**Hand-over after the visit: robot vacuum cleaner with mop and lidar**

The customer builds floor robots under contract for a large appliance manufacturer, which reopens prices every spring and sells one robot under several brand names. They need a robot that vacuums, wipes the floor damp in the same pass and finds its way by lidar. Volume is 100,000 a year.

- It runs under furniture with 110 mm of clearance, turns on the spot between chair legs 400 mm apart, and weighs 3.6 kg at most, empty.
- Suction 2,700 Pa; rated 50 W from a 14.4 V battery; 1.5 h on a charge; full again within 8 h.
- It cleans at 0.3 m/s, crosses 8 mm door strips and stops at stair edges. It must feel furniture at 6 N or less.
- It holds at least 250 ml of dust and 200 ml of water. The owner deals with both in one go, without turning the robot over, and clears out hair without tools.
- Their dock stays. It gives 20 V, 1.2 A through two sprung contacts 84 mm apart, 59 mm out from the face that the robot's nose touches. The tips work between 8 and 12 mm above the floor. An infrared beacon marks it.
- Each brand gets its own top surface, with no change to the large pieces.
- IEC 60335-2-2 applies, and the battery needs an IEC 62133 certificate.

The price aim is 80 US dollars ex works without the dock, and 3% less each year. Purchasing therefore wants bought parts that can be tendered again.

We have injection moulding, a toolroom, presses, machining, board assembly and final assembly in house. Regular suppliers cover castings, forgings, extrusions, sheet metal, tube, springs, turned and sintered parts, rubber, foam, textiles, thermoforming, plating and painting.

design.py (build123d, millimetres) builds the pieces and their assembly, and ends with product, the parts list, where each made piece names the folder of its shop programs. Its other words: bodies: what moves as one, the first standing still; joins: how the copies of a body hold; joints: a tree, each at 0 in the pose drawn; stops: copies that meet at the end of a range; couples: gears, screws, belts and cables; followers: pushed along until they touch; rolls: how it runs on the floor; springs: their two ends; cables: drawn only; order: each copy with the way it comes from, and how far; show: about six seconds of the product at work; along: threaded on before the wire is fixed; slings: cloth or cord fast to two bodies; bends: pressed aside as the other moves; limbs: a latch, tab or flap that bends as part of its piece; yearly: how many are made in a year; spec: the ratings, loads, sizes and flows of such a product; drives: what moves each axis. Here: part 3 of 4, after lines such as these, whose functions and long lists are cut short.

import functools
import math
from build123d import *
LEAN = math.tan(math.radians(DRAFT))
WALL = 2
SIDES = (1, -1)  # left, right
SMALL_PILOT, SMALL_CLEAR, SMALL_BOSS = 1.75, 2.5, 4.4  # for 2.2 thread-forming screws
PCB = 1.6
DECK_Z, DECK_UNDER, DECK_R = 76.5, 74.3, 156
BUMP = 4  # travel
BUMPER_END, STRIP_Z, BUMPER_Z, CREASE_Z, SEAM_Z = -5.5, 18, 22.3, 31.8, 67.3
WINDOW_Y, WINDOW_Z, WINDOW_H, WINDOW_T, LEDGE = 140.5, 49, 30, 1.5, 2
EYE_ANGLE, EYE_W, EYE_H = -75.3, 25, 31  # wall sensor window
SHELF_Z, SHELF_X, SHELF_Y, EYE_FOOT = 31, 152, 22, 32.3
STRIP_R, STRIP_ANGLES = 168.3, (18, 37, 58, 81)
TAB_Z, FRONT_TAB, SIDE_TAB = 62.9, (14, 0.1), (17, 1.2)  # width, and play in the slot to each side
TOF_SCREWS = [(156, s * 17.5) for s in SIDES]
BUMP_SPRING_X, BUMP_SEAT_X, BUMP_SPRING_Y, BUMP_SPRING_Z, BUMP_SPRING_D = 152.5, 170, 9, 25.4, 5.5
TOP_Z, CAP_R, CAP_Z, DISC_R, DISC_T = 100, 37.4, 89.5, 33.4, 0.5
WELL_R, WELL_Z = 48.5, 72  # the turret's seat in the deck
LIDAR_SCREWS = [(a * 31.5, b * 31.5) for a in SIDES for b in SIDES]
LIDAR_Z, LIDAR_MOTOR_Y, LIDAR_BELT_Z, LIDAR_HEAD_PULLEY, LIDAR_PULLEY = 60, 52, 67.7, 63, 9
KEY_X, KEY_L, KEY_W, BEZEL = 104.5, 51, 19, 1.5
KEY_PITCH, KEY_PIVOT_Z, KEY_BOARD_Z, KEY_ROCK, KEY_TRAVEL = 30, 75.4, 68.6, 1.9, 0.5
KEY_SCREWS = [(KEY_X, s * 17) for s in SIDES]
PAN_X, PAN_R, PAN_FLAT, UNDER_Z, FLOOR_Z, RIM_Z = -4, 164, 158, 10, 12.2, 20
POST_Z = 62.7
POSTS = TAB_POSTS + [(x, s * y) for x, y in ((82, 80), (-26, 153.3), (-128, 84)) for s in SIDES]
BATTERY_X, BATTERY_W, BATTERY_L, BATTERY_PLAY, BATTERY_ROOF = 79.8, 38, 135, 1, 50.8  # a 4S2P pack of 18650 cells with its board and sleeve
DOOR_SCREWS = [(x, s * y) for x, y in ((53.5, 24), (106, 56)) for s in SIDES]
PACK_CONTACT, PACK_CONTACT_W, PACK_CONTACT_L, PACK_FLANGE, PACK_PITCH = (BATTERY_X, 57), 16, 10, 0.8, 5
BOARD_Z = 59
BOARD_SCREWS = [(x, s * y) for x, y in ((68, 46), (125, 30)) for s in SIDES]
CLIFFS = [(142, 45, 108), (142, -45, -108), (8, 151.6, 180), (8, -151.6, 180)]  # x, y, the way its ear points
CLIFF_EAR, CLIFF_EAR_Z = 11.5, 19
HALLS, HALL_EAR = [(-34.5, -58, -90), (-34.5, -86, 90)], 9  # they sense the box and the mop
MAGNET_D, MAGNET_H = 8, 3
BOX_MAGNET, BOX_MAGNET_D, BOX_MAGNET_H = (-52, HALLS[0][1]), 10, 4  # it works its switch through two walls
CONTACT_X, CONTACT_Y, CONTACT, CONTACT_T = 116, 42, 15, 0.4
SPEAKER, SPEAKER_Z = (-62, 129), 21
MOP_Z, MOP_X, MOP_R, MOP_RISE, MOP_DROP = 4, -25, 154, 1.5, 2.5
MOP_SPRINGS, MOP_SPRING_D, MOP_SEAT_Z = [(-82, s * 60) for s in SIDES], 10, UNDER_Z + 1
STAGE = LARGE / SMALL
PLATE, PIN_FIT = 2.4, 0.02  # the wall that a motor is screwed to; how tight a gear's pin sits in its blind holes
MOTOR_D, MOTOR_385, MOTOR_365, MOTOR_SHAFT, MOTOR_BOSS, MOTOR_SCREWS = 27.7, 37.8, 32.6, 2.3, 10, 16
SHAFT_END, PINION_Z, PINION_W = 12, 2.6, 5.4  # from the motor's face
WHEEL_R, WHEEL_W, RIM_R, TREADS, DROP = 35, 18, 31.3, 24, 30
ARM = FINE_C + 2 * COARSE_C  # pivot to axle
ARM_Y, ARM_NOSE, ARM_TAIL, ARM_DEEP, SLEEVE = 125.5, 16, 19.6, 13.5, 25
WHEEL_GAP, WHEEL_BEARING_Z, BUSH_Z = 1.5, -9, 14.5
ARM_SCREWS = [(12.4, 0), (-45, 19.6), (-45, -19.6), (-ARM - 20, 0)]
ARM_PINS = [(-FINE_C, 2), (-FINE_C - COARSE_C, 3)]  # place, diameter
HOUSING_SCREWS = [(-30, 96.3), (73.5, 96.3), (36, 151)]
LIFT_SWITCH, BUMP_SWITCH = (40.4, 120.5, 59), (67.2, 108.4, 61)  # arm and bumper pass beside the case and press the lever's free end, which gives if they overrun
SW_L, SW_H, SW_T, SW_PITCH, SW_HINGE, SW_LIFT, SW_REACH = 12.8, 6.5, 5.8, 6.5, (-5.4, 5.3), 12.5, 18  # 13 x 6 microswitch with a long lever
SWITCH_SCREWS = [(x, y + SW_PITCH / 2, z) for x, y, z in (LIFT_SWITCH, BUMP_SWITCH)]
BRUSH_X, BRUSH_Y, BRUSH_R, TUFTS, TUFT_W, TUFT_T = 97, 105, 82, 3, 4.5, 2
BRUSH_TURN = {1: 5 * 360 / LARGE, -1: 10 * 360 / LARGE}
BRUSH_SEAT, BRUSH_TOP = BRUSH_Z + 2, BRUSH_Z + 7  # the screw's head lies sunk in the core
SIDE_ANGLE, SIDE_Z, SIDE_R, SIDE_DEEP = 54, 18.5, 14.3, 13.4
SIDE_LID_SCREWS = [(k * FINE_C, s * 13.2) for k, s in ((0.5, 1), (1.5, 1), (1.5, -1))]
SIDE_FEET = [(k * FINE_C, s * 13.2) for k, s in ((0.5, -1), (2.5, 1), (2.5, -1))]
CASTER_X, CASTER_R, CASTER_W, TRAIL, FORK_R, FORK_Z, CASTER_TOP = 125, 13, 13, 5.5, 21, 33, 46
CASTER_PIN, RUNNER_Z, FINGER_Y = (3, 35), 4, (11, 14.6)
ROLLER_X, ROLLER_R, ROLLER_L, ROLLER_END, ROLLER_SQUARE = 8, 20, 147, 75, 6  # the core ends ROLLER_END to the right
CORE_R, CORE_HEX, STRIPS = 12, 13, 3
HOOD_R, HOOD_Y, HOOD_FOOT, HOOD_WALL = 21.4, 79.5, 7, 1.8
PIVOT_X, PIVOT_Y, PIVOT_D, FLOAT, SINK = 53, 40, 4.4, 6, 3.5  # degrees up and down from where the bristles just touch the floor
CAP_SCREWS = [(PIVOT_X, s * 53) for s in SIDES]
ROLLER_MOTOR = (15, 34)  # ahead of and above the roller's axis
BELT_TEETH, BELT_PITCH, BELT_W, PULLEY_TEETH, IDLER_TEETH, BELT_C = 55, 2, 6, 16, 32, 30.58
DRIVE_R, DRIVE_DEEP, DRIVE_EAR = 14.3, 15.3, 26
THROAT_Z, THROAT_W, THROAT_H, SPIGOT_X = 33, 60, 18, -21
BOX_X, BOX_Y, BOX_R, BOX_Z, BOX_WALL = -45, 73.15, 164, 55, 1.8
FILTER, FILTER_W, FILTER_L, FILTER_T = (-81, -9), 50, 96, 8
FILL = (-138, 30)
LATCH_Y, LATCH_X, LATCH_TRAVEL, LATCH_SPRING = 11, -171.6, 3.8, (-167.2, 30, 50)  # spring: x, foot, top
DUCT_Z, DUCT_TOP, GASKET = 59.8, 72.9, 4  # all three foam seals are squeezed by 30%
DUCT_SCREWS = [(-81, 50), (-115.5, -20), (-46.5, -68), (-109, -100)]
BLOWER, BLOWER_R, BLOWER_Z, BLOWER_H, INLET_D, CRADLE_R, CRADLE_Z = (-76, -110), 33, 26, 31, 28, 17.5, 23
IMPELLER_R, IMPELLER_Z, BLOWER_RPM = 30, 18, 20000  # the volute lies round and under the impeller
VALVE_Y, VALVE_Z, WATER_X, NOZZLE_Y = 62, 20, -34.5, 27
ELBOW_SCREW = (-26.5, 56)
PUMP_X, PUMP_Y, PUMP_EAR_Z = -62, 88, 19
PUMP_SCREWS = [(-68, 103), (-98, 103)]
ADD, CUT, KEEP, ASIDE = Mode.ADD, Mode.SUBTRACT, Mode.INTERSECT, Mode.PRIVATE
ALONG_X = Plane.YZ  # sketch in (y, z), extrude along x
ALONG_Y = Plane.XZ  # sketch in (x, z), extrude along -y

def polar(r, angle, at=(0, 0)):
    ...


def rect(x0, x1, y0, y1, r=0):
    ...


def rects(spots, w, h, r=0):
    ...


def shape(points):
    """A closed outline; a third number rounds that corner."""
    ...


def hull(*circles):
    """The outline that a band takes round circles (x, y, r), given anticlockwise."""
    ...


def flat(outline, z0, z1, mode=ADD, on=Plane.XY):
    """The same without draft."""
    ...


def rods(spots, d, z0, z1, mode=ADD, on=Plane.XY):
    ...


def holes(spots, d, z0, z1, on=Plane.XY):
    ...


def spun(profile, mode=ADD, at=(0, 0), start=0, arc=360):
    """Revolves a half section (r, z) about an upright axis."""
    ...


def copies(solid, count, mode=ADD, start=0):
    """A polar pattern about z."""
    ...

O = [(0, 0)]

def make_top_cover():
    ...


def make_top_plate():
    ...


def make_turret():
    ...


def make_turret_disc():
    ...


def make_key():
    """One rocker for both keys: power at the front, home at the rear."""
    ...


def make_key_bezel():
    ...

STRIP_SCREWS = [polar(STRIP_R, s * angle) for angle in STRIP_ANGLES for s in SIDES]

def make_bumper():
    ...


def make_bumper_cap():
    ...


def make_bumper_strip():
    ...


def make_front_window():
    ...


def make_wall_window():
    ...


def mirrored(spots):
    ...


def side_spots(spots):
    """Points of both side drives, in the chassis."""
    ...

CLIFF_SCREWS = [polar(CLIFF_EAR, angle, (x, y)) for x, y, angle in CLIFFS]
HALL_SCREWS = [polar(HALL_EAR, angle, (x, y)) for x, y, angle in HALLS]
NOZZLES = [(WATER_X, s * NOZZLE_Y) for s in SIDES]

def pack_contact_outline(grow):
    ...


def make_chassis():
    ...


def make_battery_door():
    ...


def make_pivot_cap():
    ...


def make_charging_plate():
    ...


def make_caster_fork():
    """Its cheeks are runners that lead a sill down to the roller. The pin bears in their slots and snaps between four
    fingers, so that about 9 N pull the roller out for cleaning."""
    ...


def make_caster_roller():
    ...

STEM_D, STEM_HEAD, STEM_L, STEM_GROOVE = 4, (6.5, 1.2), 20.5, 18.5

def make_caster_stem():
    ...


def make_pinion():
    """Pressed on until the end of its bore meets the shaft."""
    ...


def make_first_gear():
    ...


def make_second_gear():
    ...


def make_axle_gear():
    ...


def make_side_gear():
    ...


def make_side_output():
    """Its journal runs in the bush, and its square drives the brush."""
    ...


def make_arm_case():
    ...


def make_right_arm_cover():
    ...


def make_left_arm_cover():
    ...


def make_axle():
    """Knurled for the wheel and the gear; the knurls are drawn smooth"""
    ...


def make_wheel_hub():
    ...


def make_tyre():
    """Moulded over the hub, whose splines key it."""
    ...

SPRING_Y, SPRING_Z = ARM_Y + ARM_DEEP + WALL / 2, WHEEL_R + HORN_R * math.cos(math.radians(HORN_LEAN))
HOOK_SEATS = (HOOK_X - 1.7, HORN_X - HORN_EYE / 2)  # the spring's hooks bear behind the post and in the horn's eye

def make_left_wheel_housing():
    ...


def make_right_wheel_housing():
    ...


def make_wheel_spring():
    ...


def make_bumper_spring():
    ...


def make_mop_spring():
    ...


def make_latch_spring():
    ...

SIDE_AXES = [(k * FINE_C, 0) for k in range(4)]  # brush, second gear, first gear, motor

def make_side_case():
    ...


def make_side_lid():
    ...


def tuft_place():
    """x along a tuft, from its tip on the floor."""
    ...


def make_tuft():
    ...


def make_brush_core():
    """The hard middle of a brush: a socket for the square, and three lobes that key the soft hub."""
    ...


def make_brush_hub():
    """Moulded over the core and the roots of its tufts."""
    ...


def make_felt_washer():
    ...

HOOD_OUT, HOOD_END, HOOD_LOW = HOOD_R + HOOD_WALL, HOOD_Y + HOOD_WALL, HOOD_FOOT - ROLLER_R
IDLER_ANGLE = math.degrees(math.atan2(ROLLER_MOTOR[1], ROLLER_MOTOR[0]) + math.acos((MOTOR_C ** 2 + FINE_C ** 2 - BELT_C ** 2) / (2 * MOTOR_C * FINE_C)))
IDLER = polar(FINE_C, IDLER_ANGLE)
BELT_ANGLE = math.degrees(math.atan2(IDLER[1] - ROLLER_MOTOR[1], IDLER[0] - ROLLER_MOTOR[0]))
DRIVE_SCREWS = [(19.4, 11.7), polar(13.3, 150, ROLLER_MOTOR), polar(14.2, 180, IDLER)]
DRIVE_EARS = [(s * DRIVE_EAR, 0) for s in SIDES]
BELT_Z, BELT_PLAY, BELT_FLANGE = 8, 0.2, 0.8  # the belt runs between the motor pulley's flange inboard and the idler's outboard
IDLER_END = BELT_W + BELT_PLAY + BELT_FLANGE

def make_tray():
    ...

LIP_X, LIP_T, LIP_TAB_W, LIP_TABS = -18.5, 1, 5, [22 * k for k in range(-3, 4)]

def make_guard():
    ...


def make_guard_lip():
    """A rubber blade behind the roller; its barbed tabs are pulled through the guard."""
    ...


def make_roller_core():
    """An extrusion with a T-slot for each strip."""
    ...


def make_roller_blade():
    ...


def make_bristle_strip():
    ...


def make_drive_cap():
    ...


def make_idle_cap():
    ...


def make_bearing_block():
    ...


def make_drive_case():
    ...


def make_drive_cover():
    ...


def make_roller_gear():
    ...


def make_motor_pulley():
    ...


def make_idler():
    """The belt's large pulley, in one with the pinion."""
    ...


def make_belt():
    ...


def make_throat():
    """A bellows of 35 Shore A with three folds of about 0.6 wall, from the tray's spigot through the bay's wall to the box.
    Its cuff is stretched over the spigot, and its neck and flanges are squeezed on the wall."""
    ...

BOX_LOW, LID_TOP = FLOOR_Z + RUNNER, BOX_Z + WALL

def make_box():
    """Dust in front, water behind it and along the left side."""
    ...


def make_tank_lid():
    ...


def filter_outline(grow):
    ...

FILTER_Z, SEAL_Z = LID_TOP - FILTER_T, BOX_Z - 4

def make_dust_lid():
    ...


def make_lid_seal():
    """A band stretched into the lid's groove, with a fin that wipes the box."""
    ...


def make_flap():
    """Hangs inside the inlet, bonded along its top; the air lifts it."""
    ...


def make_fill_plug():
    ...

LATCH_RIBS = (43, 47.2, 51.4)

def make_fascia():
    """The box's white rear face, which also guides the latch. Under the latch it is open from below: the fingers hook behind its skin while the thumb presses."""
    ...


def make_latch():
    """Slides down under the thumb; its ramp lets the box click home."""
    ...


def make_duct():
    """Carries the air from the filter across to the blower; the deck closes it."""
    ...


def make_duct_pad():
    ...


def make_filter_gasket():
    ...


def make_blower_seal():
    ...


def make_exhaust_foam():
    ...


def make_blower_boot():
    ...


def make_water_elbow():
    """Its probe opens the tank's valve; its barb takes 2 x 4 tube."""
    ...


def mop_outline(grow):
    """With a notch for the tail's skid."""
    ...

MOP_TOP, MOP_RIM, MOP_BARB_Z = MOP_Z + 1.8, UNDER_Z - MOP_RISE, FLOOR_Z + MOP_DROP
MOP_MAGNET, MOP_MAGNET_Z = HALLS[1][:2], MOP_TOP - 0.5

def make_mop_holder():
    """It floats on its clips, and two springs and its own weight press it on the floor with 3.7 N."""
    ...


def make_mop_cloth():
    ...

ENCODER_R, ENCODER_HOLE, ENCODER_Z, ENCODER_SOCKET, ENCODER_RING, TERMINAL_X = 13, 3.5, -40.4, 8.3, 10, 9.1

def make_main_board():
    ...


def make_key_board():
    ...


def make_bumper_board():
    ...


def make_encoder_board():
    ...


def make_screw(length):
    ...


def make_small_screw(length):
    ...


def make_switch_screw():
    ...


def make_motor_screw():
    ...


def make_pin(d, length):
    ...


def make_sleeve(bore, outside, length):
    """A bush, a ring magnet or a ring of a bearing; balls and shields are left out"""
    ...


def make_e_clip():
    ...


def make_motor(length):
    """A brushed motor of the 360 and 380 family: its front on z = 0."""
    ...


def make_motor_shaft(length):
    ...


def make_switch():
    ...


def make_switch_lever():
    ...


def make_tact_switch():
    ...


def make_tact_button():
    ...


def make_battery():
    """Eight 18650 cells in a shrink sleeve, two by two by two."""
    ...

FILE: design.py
PACK_POLES = [(PACK_CONTACT[0] + k * PACK_PITCH, PACK_CONTACT[1]) for k in (-1, 0, 1)]  # plus, thermistor, minus


def make_pack_leaf():
    """A spring contact with its solder tab; drawn as the pack presses it flat"""
    with BuildPart() as leaf:
        flat(rects(O, 3, 5), UNDER_Z + WALL + BATTERY_W, BATTERY_ROOF)
        flat(rects(O, 2.8, 0.5), BATTERY_ROOF, BATTERY_ROOF + WALL + 3.5)
    return leaf.part


def make_pack_contact():
    """It snaps into the bay's roof from below, and its three leaves press on the pack's pads."""
    (x, y), top = PACK_CONTACT, BATTERY_ROOF + WALL
    with BuildPart() as contact:
        flat(pack_contact_outline(1.3), BATTERY_ROOF, BATTERY_ROOF + PACK_FLANGE)
        flat(pack_contact_outline(0), BATTERY_ROOF, top + 1.2)
        for s in SIDES:
            edge = x + s * PACK_CONTACT_W / 2
            flat(shape([(edge, top + 0.05), (edge + s * 0.65, top + 0.05), (edge, top + 1.2)]), -y - 2, -y + 2, on=ALONG_Y)
        flat(rects(PACK_POLES, 2.8, 0.5), BATTERY_ROOF, top + 1.2, CUT)
    return contact.part


LIDAR_DECK = 6


def make_lidar_base():
    with BuildPart() as base:
        flat(hull((0, 0, 35), (0, LIDAR_MOTOR_Y, 14)), 0, LIDAR_DECK)
        for x, y in LIDAR_SCREWS:
            flat(hull((x, y, 4), (0.7 * x, 0.7 * y, 6)), 0, WALL)
        holes(LIDAR_SCREWS, SMALL_CLEAR, 0, WALL)
        spun([(9, LIDAR_DECK), (17, LIDAR_DECK), (17, LIDAR_DECK + 0.5), (15, LIDAR_DECK + 0.5), (15, LIDAR_DECK + 12), (9, LIDAR_DECK + 12)])  # bearing and power coil
        holes([(0, LIDAR_MOTOR_Y)], 24.4, 0, LIDAR_DECK - 1.5)
        holes([(0, LIDAR_MOTOR_Y)], 6.2, 0, LIDAR_DECK)
        flat(rect(22, 32, -6, 6), -4, 0)  # six-pin socket
    return base.part


def make_lidar_motor():
    with BuildPart() as motor:
        rods(O, 24.4, -12.3, 0)
        rods(O, 6, 0, 1.2)
        holes(O, 2.04, -6, 1.2)
    return motor.part


def make_lidar_pulley():
    r = LIDAR_PULLEY / 2
    with BuildPart() as pulley:
        spun([(0, -9), (1, -9), (1, -1.4), (r + 0.4, -1.4), (r + 0.4, -0.9), (r - 0.75, -0.8), (r - 0.75, 0.8), (r + 0.4, 0.9), (r + 0.4, 1.4), (0, 1.4)])
    return pulley.part


def make_lidar_head():
    r, top = LIDAR_HEAD_PULLEY / 2, TOP_Z - 3.6 - LIDAR_BELT_Z
    with BuildPart() as head:
        spun([(15.05, -1.2), (r + 0.4, -1.2), (r + 0.4, -0.9), (r - 0.75, -0.8), (r - 0.75, 0.8), (r + 1.8, 1.5), (r + 1.8, top, 1.5), (0, top), (0, 11), (15.05, 11)])
        holes([(s * 12, 86 - LIDAR_BELT_Z) for s in SIDES], 7, 27, 40, ALONG_Y)  # laser and receiver
    return head.part


def make_lidar_belt():
    with BuildPart() as belt:
        flat(hull((0, 0, LIDAR_HEAD_PULLEY / 2 + 0.75), (0, LIDAR_MOTOR_Y, LIDAR_PULLEY / 2 + 0.75)), -0.7, 0.7)
        flat(hull((0, 0, LIDAR_HEAD_PULLEY / 2 - 0.75), (0, LIDAR_MOTOR_Y, LIDAR_PULLEY / 2 - 0.75)), -0.7, 0.7, CUT)
    return belt.part


OUTLET_X, OUTLET_Y, VOLUTE = 20, -36, (1, -1)

def make_blower():
    with BuildPart() as blower:
        flat(hull((0, 0, BLOWER_R), (*VOLUTE, BLOWER_R)) + rect(OUTLET_X - 13, OUTLET_X + 13, OUTLET_Y, -2), 0, BLOWER_H)
        rods(O, 30, -10, 0)
        flat(hull((0, 0, BLOWER_R - 1.5), (*VOLUTE, BLOWER_R - 1.5)) + rect(OUTLET_X - 11.5, OUTLET_X + 11, OUTLET_Y, -2), 8, BLOWER_H - 1.8, CUT)
        holes(O, INLET_D, 8, BLOWER_H)
        holes(O, 3.04, -6, 8)
    return blower.part


def make_impeller():
    with BuildPart() as impeller:
        spun([(0, -5), (1.5, -5), (1.5, 8.5), (4, 8.5), (4, IMPELLER_Z), (IMPELLER_R, IMPELLER_Z), (IMPELLER_R, IMPELLER_Z + 1.5), (6, IMPELLER_Z + 2), (3, IMPELLER_Z + 6), (0, IMPELLER_Z + 6)])
        blade = shape([(14, 0), (23.5, 8), polar(IMPELLER_R - 0.1, 33), polar(IMPELLER_R - 0.8, 34.5), (22.5, 8.6), (13.5, 0.9)])
        copies(flat(blade, IMPELLER_Z + 0.5, BLOWER_H - 3, ASIDE), 9)
    return impeller.part


PUMP_Z, PUMP_PORTS = 26, (-6, 6)


def make_pump():
    """Its head's front on x = 0."""
    with BuildPart() as pump:
        flat(rects(O, 21, 21, 5), -18, 0, on=ALONG_X)
        rods(O, 20, -44, -18, on=ALONG_X)
        rods([(0, z) for z in PUMP_PORTS], 2.8, 0, 7, on=ALONG_X)
        holes([(0, z) for z in PUMP_PORTS], 1.6, -6, 7, ALONG_X)
        holes(O, 16, -8, -4, ALONG_X)  # the diaphragm's chamber
        ears = [(x - PUMP_X, y - PUMP_Y) for x, y in PUMP_SCREWS]
        flat(Sketch([hull((x, y, 3), (x, 5, 3)).face() for x, y in ears]), PUMP_EAR_Z - PUMP_Z, PUMP_EAR_Z - PUMP_Z + 1.6)
        holes(ears, SMALL_CLEAR, PUMP_EAR_Z - PUMP_Z, PUMP_EAR_Z - PUMP_Z + 1.6)
        flat(rects([(-45.5, s * 6) for s in SIDES], 3, 0.4), -1, 1)
    return pump.part


def make_valve():
    """Its slit shuts the tank when the box is out; drawn as the probe holds it open"""
    with BuildPart() as valve:
        spun([(2.6, 1.2), (5, 1.2), (5, 0), (3.65, 0), (3.65, -BOX_WALL), (4.6, -BOX_WALL), (3.4, -BOX_WALL - 1.3), (2.6, -BOX_WALL - 4), (1.85, -BOX_WALL - 4), (1.85, 0.4)])
    return valve.part


TUBE_Z = 17.6


def make_nozzle(both):
    """A barbed tee or elbow for 2 x 4 tube, its stem down; the barbs are drawn smooth"""
    with BuildPart() as fitting:
        rods(O, 3, UNDER_Z + 1.2 - TUBE_Z, 0)
        flat(rects(O, 4.4, 4.4, 1), FLOOR_Z + 2.3 - TUBE_Z, 2.1)
        rods(O, 2.8, -8, 8 * both, on=ALONG_Y)
        holes(O, 1.6, -8, 8 * both, ALONG_Y)
        holes(O, 1.5, UNDER_Z + 1.2 - TUBE_Z, 0)
    return fitting.part


TUBES = [  # tank to pump, pump to the first nozzle, and on to the second
    [(WATER_X, VALVE_Y + 3.5, VALVE_Z), (WATER_X, PUMP_Y, VALVE_Z), (PUMP_X + 0.5, PUMP_Y, VALVE_Z)],
    [(PUMP_X + 0.5, PUMP_Y, PUMP_Z + 6), (WATER_X, PUMP_Y, PUMP_Z + 6), (WATER_X, 60, PUMP_Z + 6), (WATER_X, 42, TUBE_Z), (WATER_X, NOZZLE_Y + 2.7, TUBE_Z)],
    [(WATER_X, s * (NOZZLE_Y - 2.7), TUBE_Z) for s in SIDES],
]


def make_tube(corners):
    """Silicone tube 2 x 4, as it lies."""
    with BuildPart() as tube:
        with BuildLine() as path:
            FilletPolyline(*corners, radius=12) if len(corners) > 2 else Line(*corners)
        with BuildSketch(Plane(corners[0], z_dir=Vector(corners[1]) - Vector(corners[0]))):
            Circle(2)
            Circle(1, mode=CUT)
        sweep(path=path.wire())
    return tube.part


def make_speaker():
    with BuildPart() as speaker:
        spun([(0, -3.8), (6.75, -3.8), (6.75, -1.4), (11, -1.4), (12, 0), (14, 0), (14, 1.2), (12, 1.2), (4, 0), (0, 0.6)])
        flat(rect(12.5, 17, -4, 4), 0, 0.8)  # solder pads
    return speaker.part


def make_cliff_sensor():
    with BuildPart() as sensor:
        flat(rects(O, 16, 8, 1), FLOOR_Z, 24)
        flat(rects(O, 13, 5.6, 1), UNDER_Z + 0.3, FLOOR_Z)
        holes([(s * 3.3, 0) for s in SIDES], 3.6, UNDER_Z, FLOOR_Z)
        flat(hull((6, 0, 2.8), (CLIFF_EAR, 0, 2.8)), CLIFF_EAR_Z, CLIFF_EAR_Z + 1.6)
        holes([(CLIFF_EAR, 0)], SMALL_CLEAR, CLIFF_EAR_Z, CLIFF_EAR_Z + 1.6)
    return sensor.part


def make_hall_sensor():
    with BuildPart() as sensor:
        flat(rects(O, 8, 8, 1), FLOOR_Z, CLIFF_EAR_Z + 3)
        flat(hull((2, 0, 2.8), (HALL_EAR, 0, 2.8)), CLIFF_EAR_Z, CLIFF_EAR_Z + 1.6)
        holes([(HALL_EAR, 0)], SMALL_CLEAR, CLIFF_EAR_Z, CLIFF_EAR_Z + 1.6)
    return sensor.part


def make_magnet(d, high):
    with BuildPart() as magnet:
        rods(O, d, 0, high)
        chamfer(magnet.edges().filter_by(GeomType.CIRCLE), 0.2)
    return magnet.part


def make_wall_sensor():
    """x toward its window."""
    screw = polar(STRIP_R, -STRIP_ANGLES[-1] - EYE_ANGLE)
    with BuildPart() as sensor:
        flat(rect(163.5, 170.6, -8, 8, 1), EYE_FOOT, WINDOW_Z + 11)
        holes([(0, WINDOW_Z + s * 5.5) for s in SIDES], 6, 168, 172, ALONG_X)
        flat(hull((167, -5, 2.8), (*screw, 2.8)), EYE_FOOT, EYE_FOOT + 1.8)
        holes([screw], SMALL_CLEAR, EYE_FOOT, EYE_FOOT + 1.8)
    return sensor.part


TOF_X, RECEIVER_Y = 165, 14


def make_tof():
    with BuildPart() as module:
        flat(rects(O, 7, 18, 1), 0, 17)
        holes([(s * 4.5, 12) for s in SIDES], 5, 2, 4, ALONG_X)
    return module.part


def make_beacon_receiver():
    """Its lens looks ahead through the front window."""
    with BuildPart() as receiver:
        flat(rects(O, 3, 5), 0, 7)
        rods([(0, 4.4)], 4, 0, 2.5, on=ALONG_X)
    return receiver.part


def make_filter():
    with BuildPart() as hepa:
        flat(filter_outline(0), 0, FILTER_T)
        flat(rects([(FILTER[0], FILTER[1] + 4 * (k - 11)) for k in range(23)], FILTER_W - 5, 2.6), 0, FILTER_T, CUT)  # between the pleats
    return hepa.part


def make_mesh():
    with BuildPart() as mesh:
        flat(filter_outline(-0.3), 0, 0.3)
        flat(rects([(FILTER[0] + 4 * (k - 5), FILTER[1]) for k in range(11)], 2.8, FILTER_L - 6), 0, 0.3, CUT)  # the weave
    return mesh.part


CHANNEL = [(WATER_X, 0), (WATER_X, 65), (-62, 80), (-62, 130)]  # its left half


def make_tape():
    """It holds and backs the whole cloth; the slot in it spreads the nozzles' water over the cloth's width."""
    with BuildPart() as tape:
        flat(mop_outline(0), 0, 0.5)
        for s in SIDES:
            for (x0, y0), (x1, y1) in zip(CHANNEL, CHANNEL[1:]):
                flat(hull((x0, s * y0, 1.6), (x1, s * y1, 1.6)), 0, 0.5, CUT)
    return tape.part


# ---------------------------------------------------------------- assembly; copy 1 of a pair is the left one

FLIP = Rot(180, 0, 0)


def facing(origin, z_dir, x_dir=(1, 0, 0)):
    return Location(Plane(origin, x_dir=x_dir, z_dir=z_dir))


def at(spot, z, turn=0):
    return Location((*spot, z), (0, 0, turn))


def switch_place(x, y, z, side):
    """On its pegs, the lever forward with its tip outboard."""
    return facing((x, side * y, z + SW_T * (side > 0)), (0, 0, -side), (0, side, 0))


ARMS = [facing((ARM, s * ARM_Y, WHEEL_R), (0, s, 0)) for s in SIDES]
AXLES = [arm * Pos(-ARM, 0) for arm in ARMS]
WHEEL_Z = -WHEEL_GAP - WHEEL_W / 2
SIDE_DRIVES = [at((BRUSH_X, s * BRUSH_Y), SIDE_Z, -s * SIDE_ANGLE) for s in SIDES]
SIDE_MOTORS = [drive * at(SIDE_AXES[3], SIDE_DEEP + PLATE, 90) * FLIP for drive in SIDE_DRIVES]
BRUSHES = [at((BRUSH_X, s * BRUSH_Y), 0, BRUSH_TURN[s] - s * SIDE_ANGLE) for s in SIDES]
TRAY = Pos(ROLLER_X, 0, ROLLER_R)
DRIVE = facing((ROLLER_X, -HOOD_END, ROLLER_R), (0, -1, 0))
ROLLER = DRIVE * at(O[0], ROLLER_END - HOOD_END, IDLER_ANGLE)
IDLE_END = ROLLER * Pos(0, 0, -ROLLER_L) * FLIP
BLOCK = facing((ROLLER_X, HOOD_Y + 0.2, ROLLER_R), (0, 1, 0))
CASTER_AXLE = facing((CASTER_X - TRAIL, 0, CASTER_R), (0, 1, 0))
SWITCHES = [switch_place(*spot, s) for spot in (LIFT_SWITCH, BUMP_SWITCH) for s in SIDES]
KEYS = [Pos(KEY_X + s * KEY_PITCH / 2, 0, KEY_BOARD_Z + 1) for s in SIDES]
BIG_MOTORS = [arm * Rot(0, 0, 90) for arm in ARMS] + [DRIVE * Pos(*ROLLER_MOTOR)]
FLAP_Z, PIVOT_TOP = THROAT_Z + 2, ROLLER_R + PIVOT_D / 2 + 0.1
FLAP = facing((BOX_X - BOX_WALL - (BOX_Z - FLAP_Z) * LEAN, 0, FLAP_Z), (-1, 0, LEAN), (0, -1, 0))

if __name__ == "__main__":
    screw, small_screw, long_screw, motor_screw, gear_pin = make_screw(9.5), make_small_screw(6.5), make_small_screw(9.5), make_motor_screw(), make_pin(2, 14)
    arm_case, pinion, first_gear, second_gear, axle_gear, axle = make_arm_case(), make_pinion(), make_first_gear(), make_second_gear(), make_axle_gear(), make_axle()
    hub, tyre, side_case, side_lid, side_gear, side_output = make_wheel_hub(), make_tyre(), make_side_case(), make_side_lid(), make_side_gear(), make_side_output()
    brush_hub, tuft, blade, strip, big_motor = make_brush_hub(), make_tuft(), make_roller_blade(), make_bristle_strip(), make_motor(MOTOR_385)
    assembly = Compound(children=[
        Location() * make_chassis(),  # Chassis-1
        Location() * make_top_cover(),  # Top cover-1
        *[at(spot, POST_Z - WALL) * FLIP * screw for spot in POSTS],  # Cover screw
        Location() * make_top_plate(),  # Top plate-1
        Location() * make_turret(),  # Turret-1
        *[at(spot, WELL_Z + WALL) * small_screw for spot in LIDAR_SCREWS],  # Turret screw
        Pos(0, 0, TOP_Z - DISC_T) * make_turret_disc(),  # Turret disc-1
        Pos(KEY_X, 0, KEY_PIVOT_Z) * make_key(),  # Key-1
        Pos(KEY_X, 0, DECK_Z) * make_key_bezel(),  # Key bezel-1
        Pos(0, 0, KEY_BOARD_Z) * make_key_board(),  # Key board-1
        *[key * make_tact_switch() for key in KEYS],  # Key switch
        *[key * make_tact_button() for key in KEYS],  # Key switch button
        *[at(spot, KEY_BOARD_Z) * FLIP * small_screw for spot in KEY_SCREWS],  # Key board screw
        Pos(0, 0, LIDAR_Z) * make_lidar_base(),  # Lidar base-1
        Pos(0, LIDAR_MOTOR_Y, LIDAR_Z + LIDAR_DECK - 1.5) * make_lidar_motor(),  # Lidar motor-1
        Pos(0, LIDAR_MOTOR_Y, LIDAR_BELT_Z) * make_lidar_pulley(),  # Lidar pulley-1
        Pos(0, 0, LIDAR_BELT_Z) * make_lidar_belt(),  # Lidar belt-1
        Pos(0, 0, LIDAR_BELT_Z) * make_lidar_head(),  # Lidar head-1
        *[at(spot, LIDAR_Z) * FLIP * small_screw for spot in LIDAR_SCREWS],  # Lidar screw
        Location() * make_bumper(),  # Bumper-1
        Location() * make_bumper_cap(),  # Bumper cap-1
        Location() * make_bumper_strip(),  # Bumper strip-1
        *[at(spot, BUMPER_Z - WALL) * FLIP * small_screw for spot in STRIP_SCREWS],  # Strip screw
        Location() * make_front_window(),  # Front window-1
        Location() * make_wall_window(),  # Wall window-1
        Pos(0, 0, SHELF_Z + 5) * make_bumper_board(),  # Bumper board-1
        Pos(TOF_X, 0, SHELF_Z + 6) * make_tof(),  # Distance sensor-1
        *[Pos(TOF_X, s * RECEIVER_Y, SHELF_Z + 6) * make_beacon_receiver() for s in SIDES],  # Beacon receiver
        *[at(spot, SHELF_Z + 6) * small_screw for spot in TOF_SCREWS],  # Bumper board screw
        Rot(0, 0, EYE_ANGLE) * make_wall_sensor(),  # Wall sensor-1
        at(STRIP_SCREWS[-1], EYE_FOOT + 1.8) * small_screw,  # Wall sensor screw-1
        *[facing((BUMP_SPRING_X, s * BUMP_SPRING_Y, BUMP_SPRING_Z), (1, 0, 0), (0, 1, 0)) * make_bumper_spring() for s in SIDES],  # Bumper spring
        *[arm * arm_case for arm in ARMS],  # Arm case
        ARMS[0] * make_left_arm_cover(),  # Left arm cover-1
        ARMS[1] * make_right_arm_cover(),  # Right arm cover-1
        *[arm * at(spot, ARM_DEEP + WALL) * long_screw for arm in ARMS for spot in ARM_SCREWS],  # Arm screw
        *[place * big_motor for place in BIG_MOTORS[:2]],  # Wheel motor
        *[arm * make_motor_shaft(46) for arm in ARMS],  # Wheel rotor
        *[place * Pos(s * MOTOR_SCREWS / 2, 0, PLATE) * motor_screw for place in BIG_MOTORS + SIDE_MOTORS for s in SIDES],  # Motor screw
        *[place * Pos(0, 0, PINION_Z) * pinion for place in ARMS + SIDE_MOTORS],  # Pinion
        *[place * Pos(0, 0, ENCODER_Z) * FLIP * make_encoder_board() for place in BIG_MOTORS[:2]],  # Encoder board
        *[arm * Pos(0, 0, ENCODER_Z - 5.5) * make_sleeve(MOTOR_SHAFT - 0.02, ENCODER_RING, 2.5) for arm in ARMS],  # Encoder magnet
        *[arm * Pos(ARM_PINS[0][0], 0, 0.9) * gear_pin for arm in ARMS],  # First pin
        *[arm * Pos(ARM_PINS[1][0], 0, 0.9) * make_pin(3, 14) for arm in ARMS],  # Second pin
        *[arm * Pos(ARM_PINS[0][0], 0, 3) * first_gear for arm in ARMS],  # First gear
        *[arm * Pos(ARM_PINS[1][0], 0, 12.8) * FLIP * second_gear for arm in ARMS],  # Second gear
        *[place * Pos(0, 0, 3) * axle_gear for place in AXLES],  # Axle gear
        *[place * axle for place in AXLES],  # Axle
        *[place * Pos(0, 0, WHEEL_BEARING_Z) * make_sleeve(6, 8.2, 5) for place in AXLES],  # Wheel bearing inner
        *[place * Pos(0, 0, WHEEL_BEARING_Z) * make_sleeve(8.3, 13, 5) for place in AXLES],  # Wheel bearing outer
        *[place * Pos(0, 0, BUSH_Z) * make_sleeve(4, 8, 3) for place in AXLES],  # Axle bush
        *[place * Pos(0, 0, WHEEL_Z) * hub for place in AXLES],  # Wheel hub
        *[place * Pos(0, 0, WHEEL_Z) * tyre for place in AXLES],  # Tyre
        Location() * make_left_wheel_housing(),  # Left wheel housing-1
        Location() * make_right_wheel_housing(),  # Right wheel housing-1
        *[at(spot, WHEEL_R + 3) * screw for spot in mirrored(HOUSING_SCREWS)],  # Housing screw
        *[facing((HOOK_SEATS[0], s * SPRING_Y, SPRING_Z), (1, 0, 0), (0, 1, 0)) * make_wheel_spring() for s in SIDES],  # Wheel spring
        *[place * make_switch() for place in SWITCHES],  # Microswitch
        *[place * make_switch_lever() for place in SWITCHES],  # Microswitch lever
        *[at((x, s * y), z + SW_T) * make_switch_screw() for s in SIDES for x, y, z in SWITCH_SCREWS],  # Switch screw
        *[drive * side_case for drive in SIDE_DRIVES],  # Side case
        *[drive * Pos(0, 0, SIDE_DEEP) * side_lid for drive in SIDE_DRIVES],  # Side lid
        *[drive * at(spot, SIDE_DEEP + PLATE) * long_screw for drive in SIDE_DRIVES for spot in SIDE_LID_SCREWS],  # Side lid screw
        *[at(spot, SIDE_Z - WALL) * FLIP * long_screw for spot in side_spots(SIDE_FEET)],  # Side drive screw
        *[place * make_motor(MOTOR_365) for place in SIDE_MOTORS],  # Side motor
        *[place * make_motor_shaft(MOTOR_365 + 2) for place in SIDE_MOTORS],  # Side rotor
        *[drive * at(spot, 0.9) * gear_pin for drive in SIDE_DRIVES for spot in SIDE_AXES[:3]],  # Side pin
        *[drive * at(SIDE_AXES[k], z) * FLIP * side_gear for drive in SIDE_DRIVES for k, z in ((1, 9), (2, 12.7))],  # Side gear
        *[brush * Pos(0, 0, SIDE_Z + 5.3) * FLIP * side_output for brush in BRUSHES],  # Side output gear
        *[drive * Pos(0, 0, -4.3) * make_sleeve(6, 10, 6) for drive in SIDE_DRIVES],  # Brush bush
        *[brush * Pos(0, 0, BRUSH_TOP) * make_felt_washer() for brush in BRUSHES],  # Felt washer
        *[brush * make_brush_core() for brush in BRUSHES],  # Brush core
        *[brush * brush_hub for brush in BRUSHES],  # Brush hub
        *[brush * Rot(0, 0, 360 * k / TUFTS) * tuft_place() * tuft for brush in BRUSHES for k in range(TUFTS)],  # Tuft
        *[brush * Pos(0, 0, BRUSH_SEAT) * FLIP * long_screw for brush in BRUSHES],  # Brush screw
        Pos(CASTER_X, 0) * make_caster_fork(),  # Caster fork-1
        Pos(CASTER_X, 0, FORK_Z - 5.3) * make_caster_stem(),  # Caster stem-1
        Pos(CASTER_X, 0, FORK_Z - 5.3 + STEM_GROOVE) * make_e_clip(),  # Caster clip-1
        CASTER_AXLE * make_caster_roller(),  # Caster roller-1
        CASTER_AXLE * Pos(0, 0, -CASTER_PIN[1] / 2) * make_pin(*CASTER_PIN),  # Caster pin-1
        TRAY * make_tray(),  # Tray-1
        TRAY * make_guard(),  # Guard-1
        facing((ROLLER_X + LIP_X - LIP_T / 2, 0, 0), (1, 0, 0), (0, 1, 0)) * make_guard_lip(),  # Guard lip-1
        *[at(spot, PIVOT_TOP, 180 * k) * make_pivot_cap() for k, spot in enumerate(CAP_SCREWS)],  # Pivot cap
        *[at(spot, PIVOT_TOP + WALL) * screw for spot in CAP_SCREWS],  # Pivot cap screw
        Pos(0, 0, THROAT_Z) * make_throat(),  # Throat-1
        DRIVE * make_drive_case(),  # Drive case-1
        *[DRIVE * at(spot, WALL) * small_screw for spot in DRIVE_EARS],  # Drive case screw
        DRIVE * Pos(0, 0, DRIVE_DEEP) * make_drive_cover(),  # Drive cover-1
        *[DRIVE * at(spot, DRIVE_DEEP + 1.7) * long_screw for spot in DRIVE_SCREWS],  # Drive cover screw
        BIG_MOTORS[2] * big_motor,  # Roller motor-1
        BIG_MOTORS[2] * make_motor_shaft(MOTOR_385 + 2),  # Roller rotor-1
        DRIVE * at(ROLLER_MOTOR, BELT_Z) * make_motor_pulley(),  # Motor pulley-1
        DRIVE * at(ROLLER_MOTOR, BELT_Z, BELT_ANGLE) * make_belt(),  # Belt-1
        DRIVE * at(IDLER, BELT_Z, IDLER_ANGLE) * make_idler(),  # Idler-1
        DRIVE * at(IDLER, BELT_Z + IDLER_END - BELT_W) * make_sleeve(2.03, 4, BELT_W),  # Idler bush-1
        DRIVE * at(IDLER, 0.9) * make_pin(2, 16),  # Idler pin-1
        DRIVE * at(O[0], 3.4, IDLER_ANGLE) * make_roller_gear(),  # Roller gear-1
        DRIVE * Pos(0, 0, -2) * make_sleeve(10, 12.9, 5),  # Drive bearing inner-1
        DRIVE * Pos(0, 0, -2) * make_sleeve(13, 19, 5),  # Drive bearing outer-1
        ROLLER * make_drive_cap(),  # Drive cap-1
        IDLE_END * Pos(0, 0, -ROLLER_L) * make_roller_core(),  # Roller core-1
        *[IDLE_END * at(O[0], -ROLLER_L, 360 * k / STRIPS) * blade for k in range(STRIPS)],  # Roller blade
        *[IDLE_END * at(O[0], -ROLLER_L, 360 * (k + 0.5) / STRIPS) * strip for k in range(STRIPS)],  # Bristle strip
        IDLE_END * make_idle_cap(),  # Idle cap-1
        BLOCK * Pos(0, 0, -11) * make_pin(3, 14),  # Roller pin-1
        BLOCK * make_sleeve(3, 4.3, 3),  # Idle bearing inner-1
        BLOCK * make_sleeve(4.4, 7, 3),  # Idle bearing outer-1
        BLOCK * make_bearing_block(),  # Bearing block-1
        Location() * make_box(),  # Box-1
        Location() * make_tank_lid(),  # Tank lid-1
        at(FILL, LID_TOP) * make_fill_plug(),  # Fill plug-1
        facing((BOX_X - (BOX_Z - VALVE_Z) * LEAN, VALVE_Y, VALVE_Z), (1, 0, 0), (0, 1, 0)) * make_valve(),  # Valve-1
        Location() * make_dust_lid(),  # Dust lid-1
        Pos(0, 0, SEAL_Z) * make_lid_seal(),  # Lid seal-1
        Pos(0, 0, FILTER_Z - 0.3) * make_mesh(),  # Mesh-1
        Pos(0, 0, FILTER_Z) * make_filter(),  # Filter-1
        FLAP * make_flap(),  # Flap-1
        Location() * make_fascia(),  # Fascia-1
        Location() * make_latch(),  # Latch-1
        Pos(LATCH_SPRING[0], 0, LATCH_SPRING[1]) * make_latch_spring(),  # Latch spring-1
        Location() * make_duct(),  # Duct-1
        *[at(spot, DUCT_Z) * FLIP * screw for spot in DUCT_SCREWS],  # Duct screw
        Pos(0, 0, DECK_UNDER - 2) * make_duct_pad(),  # Duct pad-1
        Pos(0, 0, DUCT_Z - GASKET) * make_filter_gasket(),  # Filter gasket-1
        at(BLOWER, BLOWER_Z) * make_blower(),  # Blower-1
        at(BLOWER, BLOWER_Z) * make_impeller(),  # Impeller-1
        at(BLOWER, CRADLE_Z) * make_blower_boot(),  # Blower boot-1
        at(BLOWER, BLOWER_Z + BLOWER_H) * make_blower_seal(),  # Blower seal-1
        facing((BLOWER[0] + OUTLET_X, BLOWER[1] + OUTLET_Y, BLOWER_Z + BLOWER_H - 12.5), (0, -1, 0)) * make_exhaust_foam(),  # Exhaust foam-1
        Pos(PUMP_X, PUMP_Y, PUMP_Z) * make_pump(),  # Pump-1
        *[at(spot, PUMP_EAR_Z + 1.6) * small_screw for spot in PUMP_SCREWS],  # Pump screw
        Pos(WATER_X, VALVE_Y, VALVE_Z) * make_water_elbow(),  # Water elbow-1
        at(ELBOW_SCREW, VALVE_Z + 1) * small_screw,  # Elbow screw-1
        at(NOZZLES[0], TUBE_Z) * make_nozzle(True),  # Tee nozzle-1
        at(NOZZLES[1], TUBE_Z) * make_nozzle(False),  # End nozzle-1
        Location() * make_tube(TUBES[0]),  # Suction tube-1
        Location() * make_tube(TUBES[1]),  # Delivery tube-1
        Location() * make_tube(TUBES[2]),  # Nozzle tube-1
        Location() * make_mop_holder(),  # Mop holder-1
        *[at(spot, MOP_TOP) * make_mop_spring() for spot in MOP_SPRINGS],  # Mop spring
        at(BOX_MAGNET, BOX_LOW + 0.2) * make_magnet(BOX_MAGNET_D, BOX_MAGNET_H),  # Box magnet-1
        at(MOP_MAGNET, MOP_MAGNET_Z) * make_magnet(MAGNET_D, MAGNET_H),  # Magnet-1
        Pos(0, 0, MOP_Z - 0.5) * make_tape(),  # Hook tape-1
        Pos(0, 0, MOP_Z - 1) * make_tape(),  # Loop tape-1
        Location() * make_mop_cloth(),  # Mop cloth-1
        Pos(BATTERY_X, 0, UNDER_Z + WALL) * make_battery(),  # Battery-1
        Location() * make_pack_contact(),  # Battery contact-1
        *[at(pole, 0) * make_pack_leaf() for pole in PACK_POLES],  # Contact leaf
        Pos(0, 0, UNDER_Z) * make_battery_door(),  # Battery door-1
        *[at(spot, UNDER_Z) * FLIP * small_screw for spot in DOOR_SCREWS],  # Door screw
        *[Pos(CONTACT_X, s * CONTACT_Y, UNDER_Z) * make_charging_plate() for s in SIDES],  # Charging plate
        Pos(0, 0, BOARD_Z) * make_main_board(),  # Main board-1
        *[at(spot, BOARD_Z + PCB) * make_screw(8) for spot in BOARD_SCREWS],  # Board screw
        *[at((x, y), 0, angle) * make_cliff_sensor() for x, y, angle in CLIFFS],  # Cliff sensor
        *[at(spot, CLIFF_EAR_Z + 1.6) * small_screw for spot in CLIFF_SCREWS],  # Cliff screw
        *[at((x, y), 0, angle) * make_hall_sensor() for x, y, angle in HALLS],  # Presence sensor
        *[at(spot, CLIFF_EAR_Z + 1.6) * small_screw for spot in HALL_SCREWS],  # Presence screw
        at(SPEAKER, SPEAKER_Z) * make_speaker(),  # Speaker-1
    ])


# ---------------------------------------------------------------- product

UP, DOWN, FORE, AFT, LEFT, RIGHT = (0, 0, 1), (0, 0, -1), (1, 0, 0), (-1, 0, 0), (0, 1, 0), (0, -1, 0)
HANDS = ((1, 1, "left"), (2, -1, "right"))  # copy, side, name
WHITE, BLACK, GREY, SMOKE = "white plastic", "black plastic", "dark grey plastic", "#59616b plastic"


def made(material, finish, *names, **more):
    return {name: {"folder": name.lower().replace(" ", "_"), "material": material, "finish": finish, **more} for name in names}


def standard(what, *names):
    return {name: {"bought": what} for name in names}


def bought(what, name, grams, material, finish, **more):
    return {name: {"bought": what, "grams": grams, "material": material, "finish": finish, **more}}


def motor(what, can, rotor, grams):
    tapped = [{"male": False, "d": 2.5, "pitch": 0.45, "from": [s * MOTOR_SCREWS / 2, 0, 0], "to": [s * MOTOR_SCREWS / 2, 0, -3]} for s in SIDES]
    return bought(what, can, grams - 2, "steel", "zinc steel", threads=tapped) | bought(what, rotor, 2, "steel", "steel")


def run(name, count, lot=1):
    """The copies of one lot of a piece."""
    return [f"{name}-{count * (lot - 1) + k + 1}" for k in range(count)]


def of(k, *names):
    return [f"{name}-{k}" for name in names]


def one(*names):
    return of(1, *names)


def spot(place, x=0, y=0, z=0):
    return [round(v, 3) for v in (place * Pos(x, y, z)).position]


def way(place, x=0, y=0, z=1):
    return [round(v, 4) for v in (place * Pos(x, y, z)).position - place.position]


def hinge(name, on, where, axis, **more):
    return {"name": name, "type": "hinge", "on": on, "moves": name, "at": where, "axis": axis, **more}


def slide(name, on, where, axis, travel, **more):
    return {"name": name, "type": "slide", "on": on, "moves": name, "at": where, "axis": axis, "range": [0, travel], **more}


def mesh(follower, driver, pinion, wheel):
    return {"follows": follower, "drive": driver, "ratio": -STAGE, "between": [pinion, wheel]}


def fit(copies, side=None, travel=40, **more):
    """A step of the order."""
    return {"put": [copies] if isinstance(copies, str) else copies, **({"from": side, "travel": travel} if side else {}), **more}


def group(name, *steps):
    return {"group": name, "steps": list(steps)}


LIDAR = "360 degree laser scanner with its DC motor and belt, 5 V 1.5 W, 300 rpm"
FAN = f"brushless blower motor 14.4 V 35 W with {2 * IMPELLER_R} mm impeller and driver, {BLOWER_RPM} rpm, 2700 Pa"
CONNECTOR = "snap-in connector with spring contacts, 3 poles, pitch 5, 10 A"
FASTENER = "hook and loop sheet, cut to shape"
MICROSWITCH, TACT = "subminiature microswitch with 18 mm lever, 13 x 6, 3 A", "tact switch 6 x 6 x 5, surface mount, 1.6 N, 0.5 mm travel"
PIECES = (

    made("ABS", WHITE, "Top cover", "Top plate", "Turret", "Bumper", "Bumper cap", "Bumper strip", "Fascia")
    | made("ABS", GREY, "Chassis", "Battery door", "Left wheel housing", "Right wheel housing", "Tray", "Guard", "Pivot cap", "Roller core", "Duct", "Mop holder")
    | made("ABS", SMOKE, "Box", "Tank lid", "Dust lid") | made("ABS", "chrome", "Key bezel")
    | made("PC", GREY, "Key") | made("PC", BLACK, "Front window", "Wall window")
    | made("PA6-GF30", BLACK, "Arm case", "Left arm cover", "Right arm cover", "Side case", "Side lid", "Drive case")
    | made("PA6", BLACK, "Caster roller", "Drive cover", "Brush core", "Wheel hub") | made("PA6", WHITE, "Second gear", "Idler")
    | made("acetal (POM)", WHITE, "Pinion", "First gear", "Axle gear", "Side gear", "Side output gear", "Motor pulley", "Roller gear", "Drive cap", "Idle cap", "Latch", "Water elbow")
    | made("acetal (POM)", BLACK, "Caster fork", "Bearing block")
    | made("TPE", "black rubber", "Tyre", "Brush hub") | made("TPE", "orange rubber", "Roller blade")
    | made("silicone", "grey rubber", "Throat", "Blower boot", "Fill plug", "Lid seal")
    | made("foam", "black foam", "Duct pad", "Filter gasket", "Blower seal", "Exhaust foam") | made("felt", "grey felt", "Felt washer") | made("fabric", "light grey fabric", "Mop cloth")
    | made("rubber", "black rubber", "Flap", "Guard lip") | made("aluminium 5052-H32", "aluminium", "Turret disc") | made("brass C260", "nickel", "Charging plate", flexible=True)
    | made("cold-heading steel C10C", "blackened steel", "Axle") | made("cold-heading steel C10C", "zinc steel", "Caster stem")
    | made("stainless steel 304", "steel", "Latch spring", "Mop spring") | made("spring steel", "steel", "Wheel spring", "Bumper spring")
    | made("FR4", "green", "Main board", "Key board", "Bumper board", "Encoder board")
    | standard("TAPPING 2.9x9.5", "Cover screw", "Housing screw", "Pivot cap screw", "Duct screw") | standard("TAPPING 2.9x8", "Board screw")
    | standard("TAPPING 2.2x6.5", "Turret screw", "Key board screw", "Lidar screw", "Strip screw", "Bumper board screw", "Wall sensor screw",
               "Drive case screw", "Pump screw", "Elbow screw", "Door screw", "Cliff screw", "Presence screw")
    | standard("TAPPING 2.2x9.5", "Arm screw", "Side lid screw", "Side drive screw", "Brush screw", "Drive cover screw")
    | standard("TAPPING 1.7x9.5", "Switch screw") | standard("DIN6799 3.2", "Caster clip")
    | standard("ISO7045 M2.5x5", "Motor screw")  # with a dry locking patch
    | standard("ISO2338 2x14", "First pin", "Side pin") | standard("ISO2338 3x14", "Second pin", "Roller pin") | standard("ISO2338 2x16", "Idler pin")
    | bought("stainless pin 3 x 35", "Caster pin", 1.9, "stainless steel 304", "steel") | bought("sintered bronze bush 2 x 4 x 6", "Idler bush", 0.4, "sintered bronze", "bronze")
    | standard("BEARING 686", "Wheel bearing inner", "Wheel bearing outer") | standard("BEARING 6800", "Drive bearing inner", "Drive bearing outer")
    | standard("BEARING 683", "Idle bearing inner", "Idle bearing outer")
    | bought("sintered bronze bush 4 x 8 x 3", "Axle bush", 1, "sintered bronze", "bronze") | bought("sintered bronze bush 6 x 10 x 6", "Brush bush", 2, "sintered bronze", "bronze")
    | motor("brushed DC motor 385, 12 V 8 W, 9500 rpm, knurled shaft, with a tail shaft", "Wheel motor", "Wheel rotor", 70)
    | motor("brushed DC motor 385, 12 V 8 W, 9500 rpm, knurled shaft", "Roller motor", "Roller rotor", 70)
    | motor("brushed DC motor 365, 12 V 2 W, 9000 rpm, knurled shaft", "Side motor", "Side rotor", 50)
    | bought("bonded ferrite ring magnet 10 x 2.3 x 2.5, 8 poles", "Encoder magnet", 0.7, "ferrite", BLACK)
    | bought("timing belt GT2, 110 long, 6 wide", "Belt", 1, "rubber", "black rubber")
    | bought(LIDAR, "Lidar base", 55, "ABS", BLACK) | bought(LIDAR, "Lidar motor", 22, "steel", "zinc steel") | bought(LIDAR, "Lidar pulley", 1, "acetal (POM)", BLACK)
    | bought(LIDAR, "Lidar belt", 0.5, "rubber", "black rubber") | bought(LIDAR, "Lidar head", 70, "ABS", BLACK)
    | bought(FAN, "Blower", 95, "ABS", BLACK) | bought(FAN, "Impeller", 25, "PA6-GF30", GREY)
    | bought("diaphragm water pump 5 V 1 W", "Pump", 30, "ABS", WHITE)
    | bought("self-sealing silicone cross-slit valve in a grommet, for a probe of 4", "Valve", 0.3, "silicone", "grey rubber")
    | {name: {"bought": f"silicone tube 2 x 4, {length} long", "material": "silicone", "finish": "clear", "tube": 4}
       for name, length in (("Suction tube", 44), ("Delivery tube", 85), ("Nozzle tube", 49))}
    | bought("barbed tee 3 mm", "Tee nozzle", 0.3, "acetal (POM)", WHITE) | bought("barbed elbow 3 mm", "End nozzle", 0.3, "acetal (POM)", WHITE)
    | bought("lithium-ion pack 14.4 V 6000 mAh, 4S2P 18650, with protection board, thermistor and contact pads", "Battery", 400, "PVC", "blue plastic")
    | bought(CONNECTOR, "Battery contact", 0.7, "PA6", BLACK) | bought(CONNECTOR, "Contact leaf", 0.1, "phosphor bronze", "nickel")
    | bought(MICROSWITCH, "Microswitch", 0.6, "PBT-GF30", BLACK) | bought(MICROSWITCH, "Microswitch lever", 0.1, "stainless steel 304", "steel")
    | bought(TACT, "Key switch", 0.2, "PA6", BLACK) | bought(TACT, "Key switch button", 0.05, "PA6", BLACK)
    | bought("infrared cliff sensor 3.3 V", "Cliff sensor", 2, "PC", BLACK) | bought("infrared wall sensor 3.3 V", "Wall sensor", 4, "PC", BLACK)
    | bought("infrared receiver 3.3 V, for the beacon's carrier frequency", "Beacon receiver", 0.2, "PC", BLACK)
    | bought("time-of-flight distance module 3.3 V", "Distance sensor", 2, "PC", BLACK) | bought("loudspeaker 28 mm, 8 ohm 1 W", "Speaker", 6, "steel", BLACK)
    | bought("pleated HEPA filter 96 x 50 x 8", "Filter", 10, "paper", WHITE) | bought("woven nylon mesh", "Mesh", 0.5, "PA6", WHITE)
    | bought("tuft of nylon bristles 0.2 mm", "Tuft", 0.4, "nylon bristles", BLACK, flexible=True)
    | bought("nylon strip brush with a T-back", "Bristle strip", 3, "nylon bristles", BLACK, flexible=True)
    | bought(FASTENER, "Hook tape", 6, "fabric", "grey fabric") | bought(FASTENER, "Loop tape", 5, "fabric", "grey fabric")
    | bought("omnipolar Hall switch 3.3 V, 3 mT, potted, with an ear", "Presence sensor", 1, "PC", BLACK) | bought("neodymium disc magnet 8 x 3", "Magnet", 1.1, "steel", "nickel")
    | bought("neodymium disc magnet 10 x 4", "Box magnet", 2.4, "steel", "nickel")
)

BODIES = {
    "chassis": one("Chassis"),
    "bumper": one("Bumper", "Bumper cap", "Bumper strip", "Front window", "Wall window", "Bumper board", "Distance sensor", "Wall sensor", "Wall sensor screw")
    + run("Strip screw", len(STRIP_SCREWS)) + run("Bumper board screw", 2) + run("Beacon receiver", 2),
    "key": one("Key"), "power button": one("Key switch button"), "home button": of(2, "Key switch button"),
    "lidar": one("Lidar head"), "lidar pulley": one("Lidar pulley"), "blower": one("Impeller"),
    "caster": one("Caster fork", "Caster stem", "Caster clip", "Caster pin"), "caster roller": one("Caster roller"),
    "tray": one("Tray", "Guard", "Guard lip", "Drive case", "Drive cover", "Roller motor", "Belt", "Idler pin", "Drive bearing outer", "Idle bearing outer", "Bearing block")
    + run("Drive case screw", 2) + run("Drive cover screw", 3) + run("Motor screw", 2, 3),
    "roller": one("Roller core", "Drive cap", "Idle cap", "Roller pin", "Roller gear", "Drive bearing inner", "Idle bearing inner") + run("Roller blade", STRIPS) + run("Bristle strip", STRIPS),
    "idler": one("Idler", "Idler bush"), "roller rotor": one("Roller rotor", "Motor pulley"),
    "box": one("Box", "Tank lid", "Fill plug", "Valve", "Dust lid", "Lid seal", "Mesh", "Filter", "Flap", "Fascia", "Box magnet"), "latch": one("Latch"),
    "mop": one("Mop holder", "Hook tape", "Loop tape", "Mop cloth", "Magnet"),
}
JOINS = [[*one(a, b), how] for how, pairs in {
    "glue": [("Top plate", "Top cover"), ("Turret disc", "Turret"), ("Key bezel", "Top cover"), ("Front window", "Bumper"), ("Wall window", "Bumper"), ("Duct pad", "Top cover"),
             ("Filter gasket", "Duct"), ("Blower seal", "Blower"), ("Exhaust foam", "Blower"), ("Speaker", "Chassis"), ("Flap", "Box"), ("Fascia", "Box"),
             ("Box magnet", "Box"), ("Magnet", "Mop holder"), ("Hook tape", "Mop holder")],
    "sew": [("Loop tape", "Mop cloth")],
    "weld": [("Bumper cap", "Bumper"), ("Tank lid", "Box")],  # ultrasonic; the ridges that melt away are left out
    "solder": [("Distance sensor", "Bumper board")],
    "snap": [("Guard", "Tray"), ("Mop holder", "Chassis"), ("Fill plug", "Tank lid"), ("Valve", "Box"), ("Caster clip", "Caster stem"),
             ("Guard lip", "Guard"), ("Battery contact", "Chassis"), ("Caster pin", "Caster fork")],
    "press": [("Caster stem", "Caster fork"), ("Idler bush", "Idler"), ("Motor pulley", "Roller rotor"), ("Idler pin", "Drive case"), ("Idler pin", "Drive cover"),
              ("Drive bearing outer", "Drive case"), ("Roller gear", "Drive bearing inner"), ("Drive cap", "Roller core"), ("Idle cap", "Roller core"), ("Roller pin", "Idle cap"),
              ("Idle bearing inner", "Roller pin"), ("Idle bearing outer", "Bearing block"), ("Lid seal", "Dust lid"), ("Lid seal", "Box"), ("Filter", "Dust lid"),
              ("Blower boot", "Chassis"), ("Blower", "Blower boot"), ("Tee nozzle", "Chassis"), ("End nozzle", "Chassis"), ("Throat", "Chassis"),
              ("Suction tube", "Water elbow"), ("Suction tube", "Pump"), ("Delivery tube", "Pump"), ("Delivery tube", "Tee nozzle"), ("Nozzle tube", "Tee nozzle"), ("Nozzle tube", "End nozzle")],
}.items() for a, b in pairs]
JOINTS = [
    slide("bumper", "chassis", [0, 0, TAB_Z], AFT, BUMP),  # a hit on a corner or a flank also swings it by 0.9 degrees in its slots
    hinge("key", "chassis", [KEY_X, 0, KEY_PIVOT_Z], LEFT, range=[-KEY_ROCK, KEY_ROCK]),
    *[slide(name, "chassis", spot(key), DOWN, KEY_TRAVEL) for name, key in zip(("power button", "home button"), KEYS)],
    hinge("lidar", "chassis", [0, 0, LIDAR_BELT_Z], UP), hinge("lidar pulley", "chassis", [0, LIDAR_MOTOR_Y, LIDAR_BELT_Z], UP),
    hinge("blower", "chassis", [*BLOWER, BLOWER_Z], DOWN),
    hinge("caster", "chassis", [CASTER_X, 0, FORK_Z + 6], UP), hinge("caster roller", "caster", spot(CASTER_AXLE), LEFT),
    hinge("tray", "chassis", [PIVOT_X, 0, ROLLER_R], LEFT, range=[-SINK, FLOAT], holds_by="load", lifted=True),  # it rides on the floor
    slide("mop", "chassis", [MOP_SPRINGS[0][0], 0, UNDER_Z], DOWN, MOP_DROP, range=[-MOP_RISE, MOP_DROP], holds_by="load", lifted=True),
    hinge("roller", "tray", spot(TRAY), LEFT), hinge("idler", "tray", spot(DRIVE, *IDLER, BELT_Z), LEFT), hinge("roller rotor", "tray", spot(BIG_MOTORS[2]), LEFT),
    slide("box", "chassis", [BOX_X, 0, BOX_LOW], AFT, 135, comes_out=True, after={"latch": LATCH_TRAVEL}),
    slide("latch", "box", [LATCH_X, 0, LATCH_RIBS[1]], DOWN, LATCH_TRAVEL),
]
STOPS = [
    {"joint": "bumper", "at": 0, "between": one("Bumper", "Top cover")}, {"joint": "bumper", "at": BUMP, "between": one("Bumper", "Top cover")},
    {"joint": "mop", "at": -MOP_RISE, "between": one("Mop holder", "Chassis")}, {"joint": "mop", "at": MOP_DROP, "between": one("Mop holder", "Chassis")},
    {"joint": "tray", "at": -SINK, "between": one("Tray", "Chassis")}, {"joint": "tray", "at": FLOAT, "between": one("Drive case", "Top cover")},
    {"joint": "latch", "at": 0, "between": one("Latch", "Fascia")}, {"joint": "latch", "at": LATCH_TRAVEL, "between": one("Latch", "Fascia")},
]
COUPLES = [
    mesh("idler", "roller", *one("Idler", "Roller gear")),
    {"follows": "roller rotor", "drive": "idler", "between": one("Motor pulley", "Idler"), "belt": "Belt-1"},
    {"follows": "lidar pulley", "drive": "lidar", "between": one("Lidar pulley", "Lidar head"), "belt": "Lidar belt-1"},
]
FOLLOWERS = [{"joint": name, "between": [f"Key switch button-{k}", "Key-1"], "toward": -1} for k, name in ((1, "power button"), (2, "home button"))]
SPRINGS = [{"copy": "Latch spring-1", "from": ["box", [LATCH_SPRING[0], 0, LATCH_SPRING[1]]], "to": ["latch", [LATCH_SPRING[0], 0, LATCH_SPRING[2]]]}]
DRIVES = [  # a peak is what the motor gives at its driver's current limit, less a tenth for each stage of gears
    {"joint": "roller", "by": one("Roller motor", "Roller rotor"), "rated": 0.05, "peak": 0.13, "speed": 1200 * 6},
    {"joint": "lidar", "by": one("Lidar motor", "Lidar pulley"), "rated": 0.003, "peak": 0.012, "speed": 300 * 6},
    {"joint": "blower", "by": one("Blower", "Impeller"), "rated": 0.012, "peak": 0.016, "speed": BLOWER_RPM * 6},
]
MODULES = []
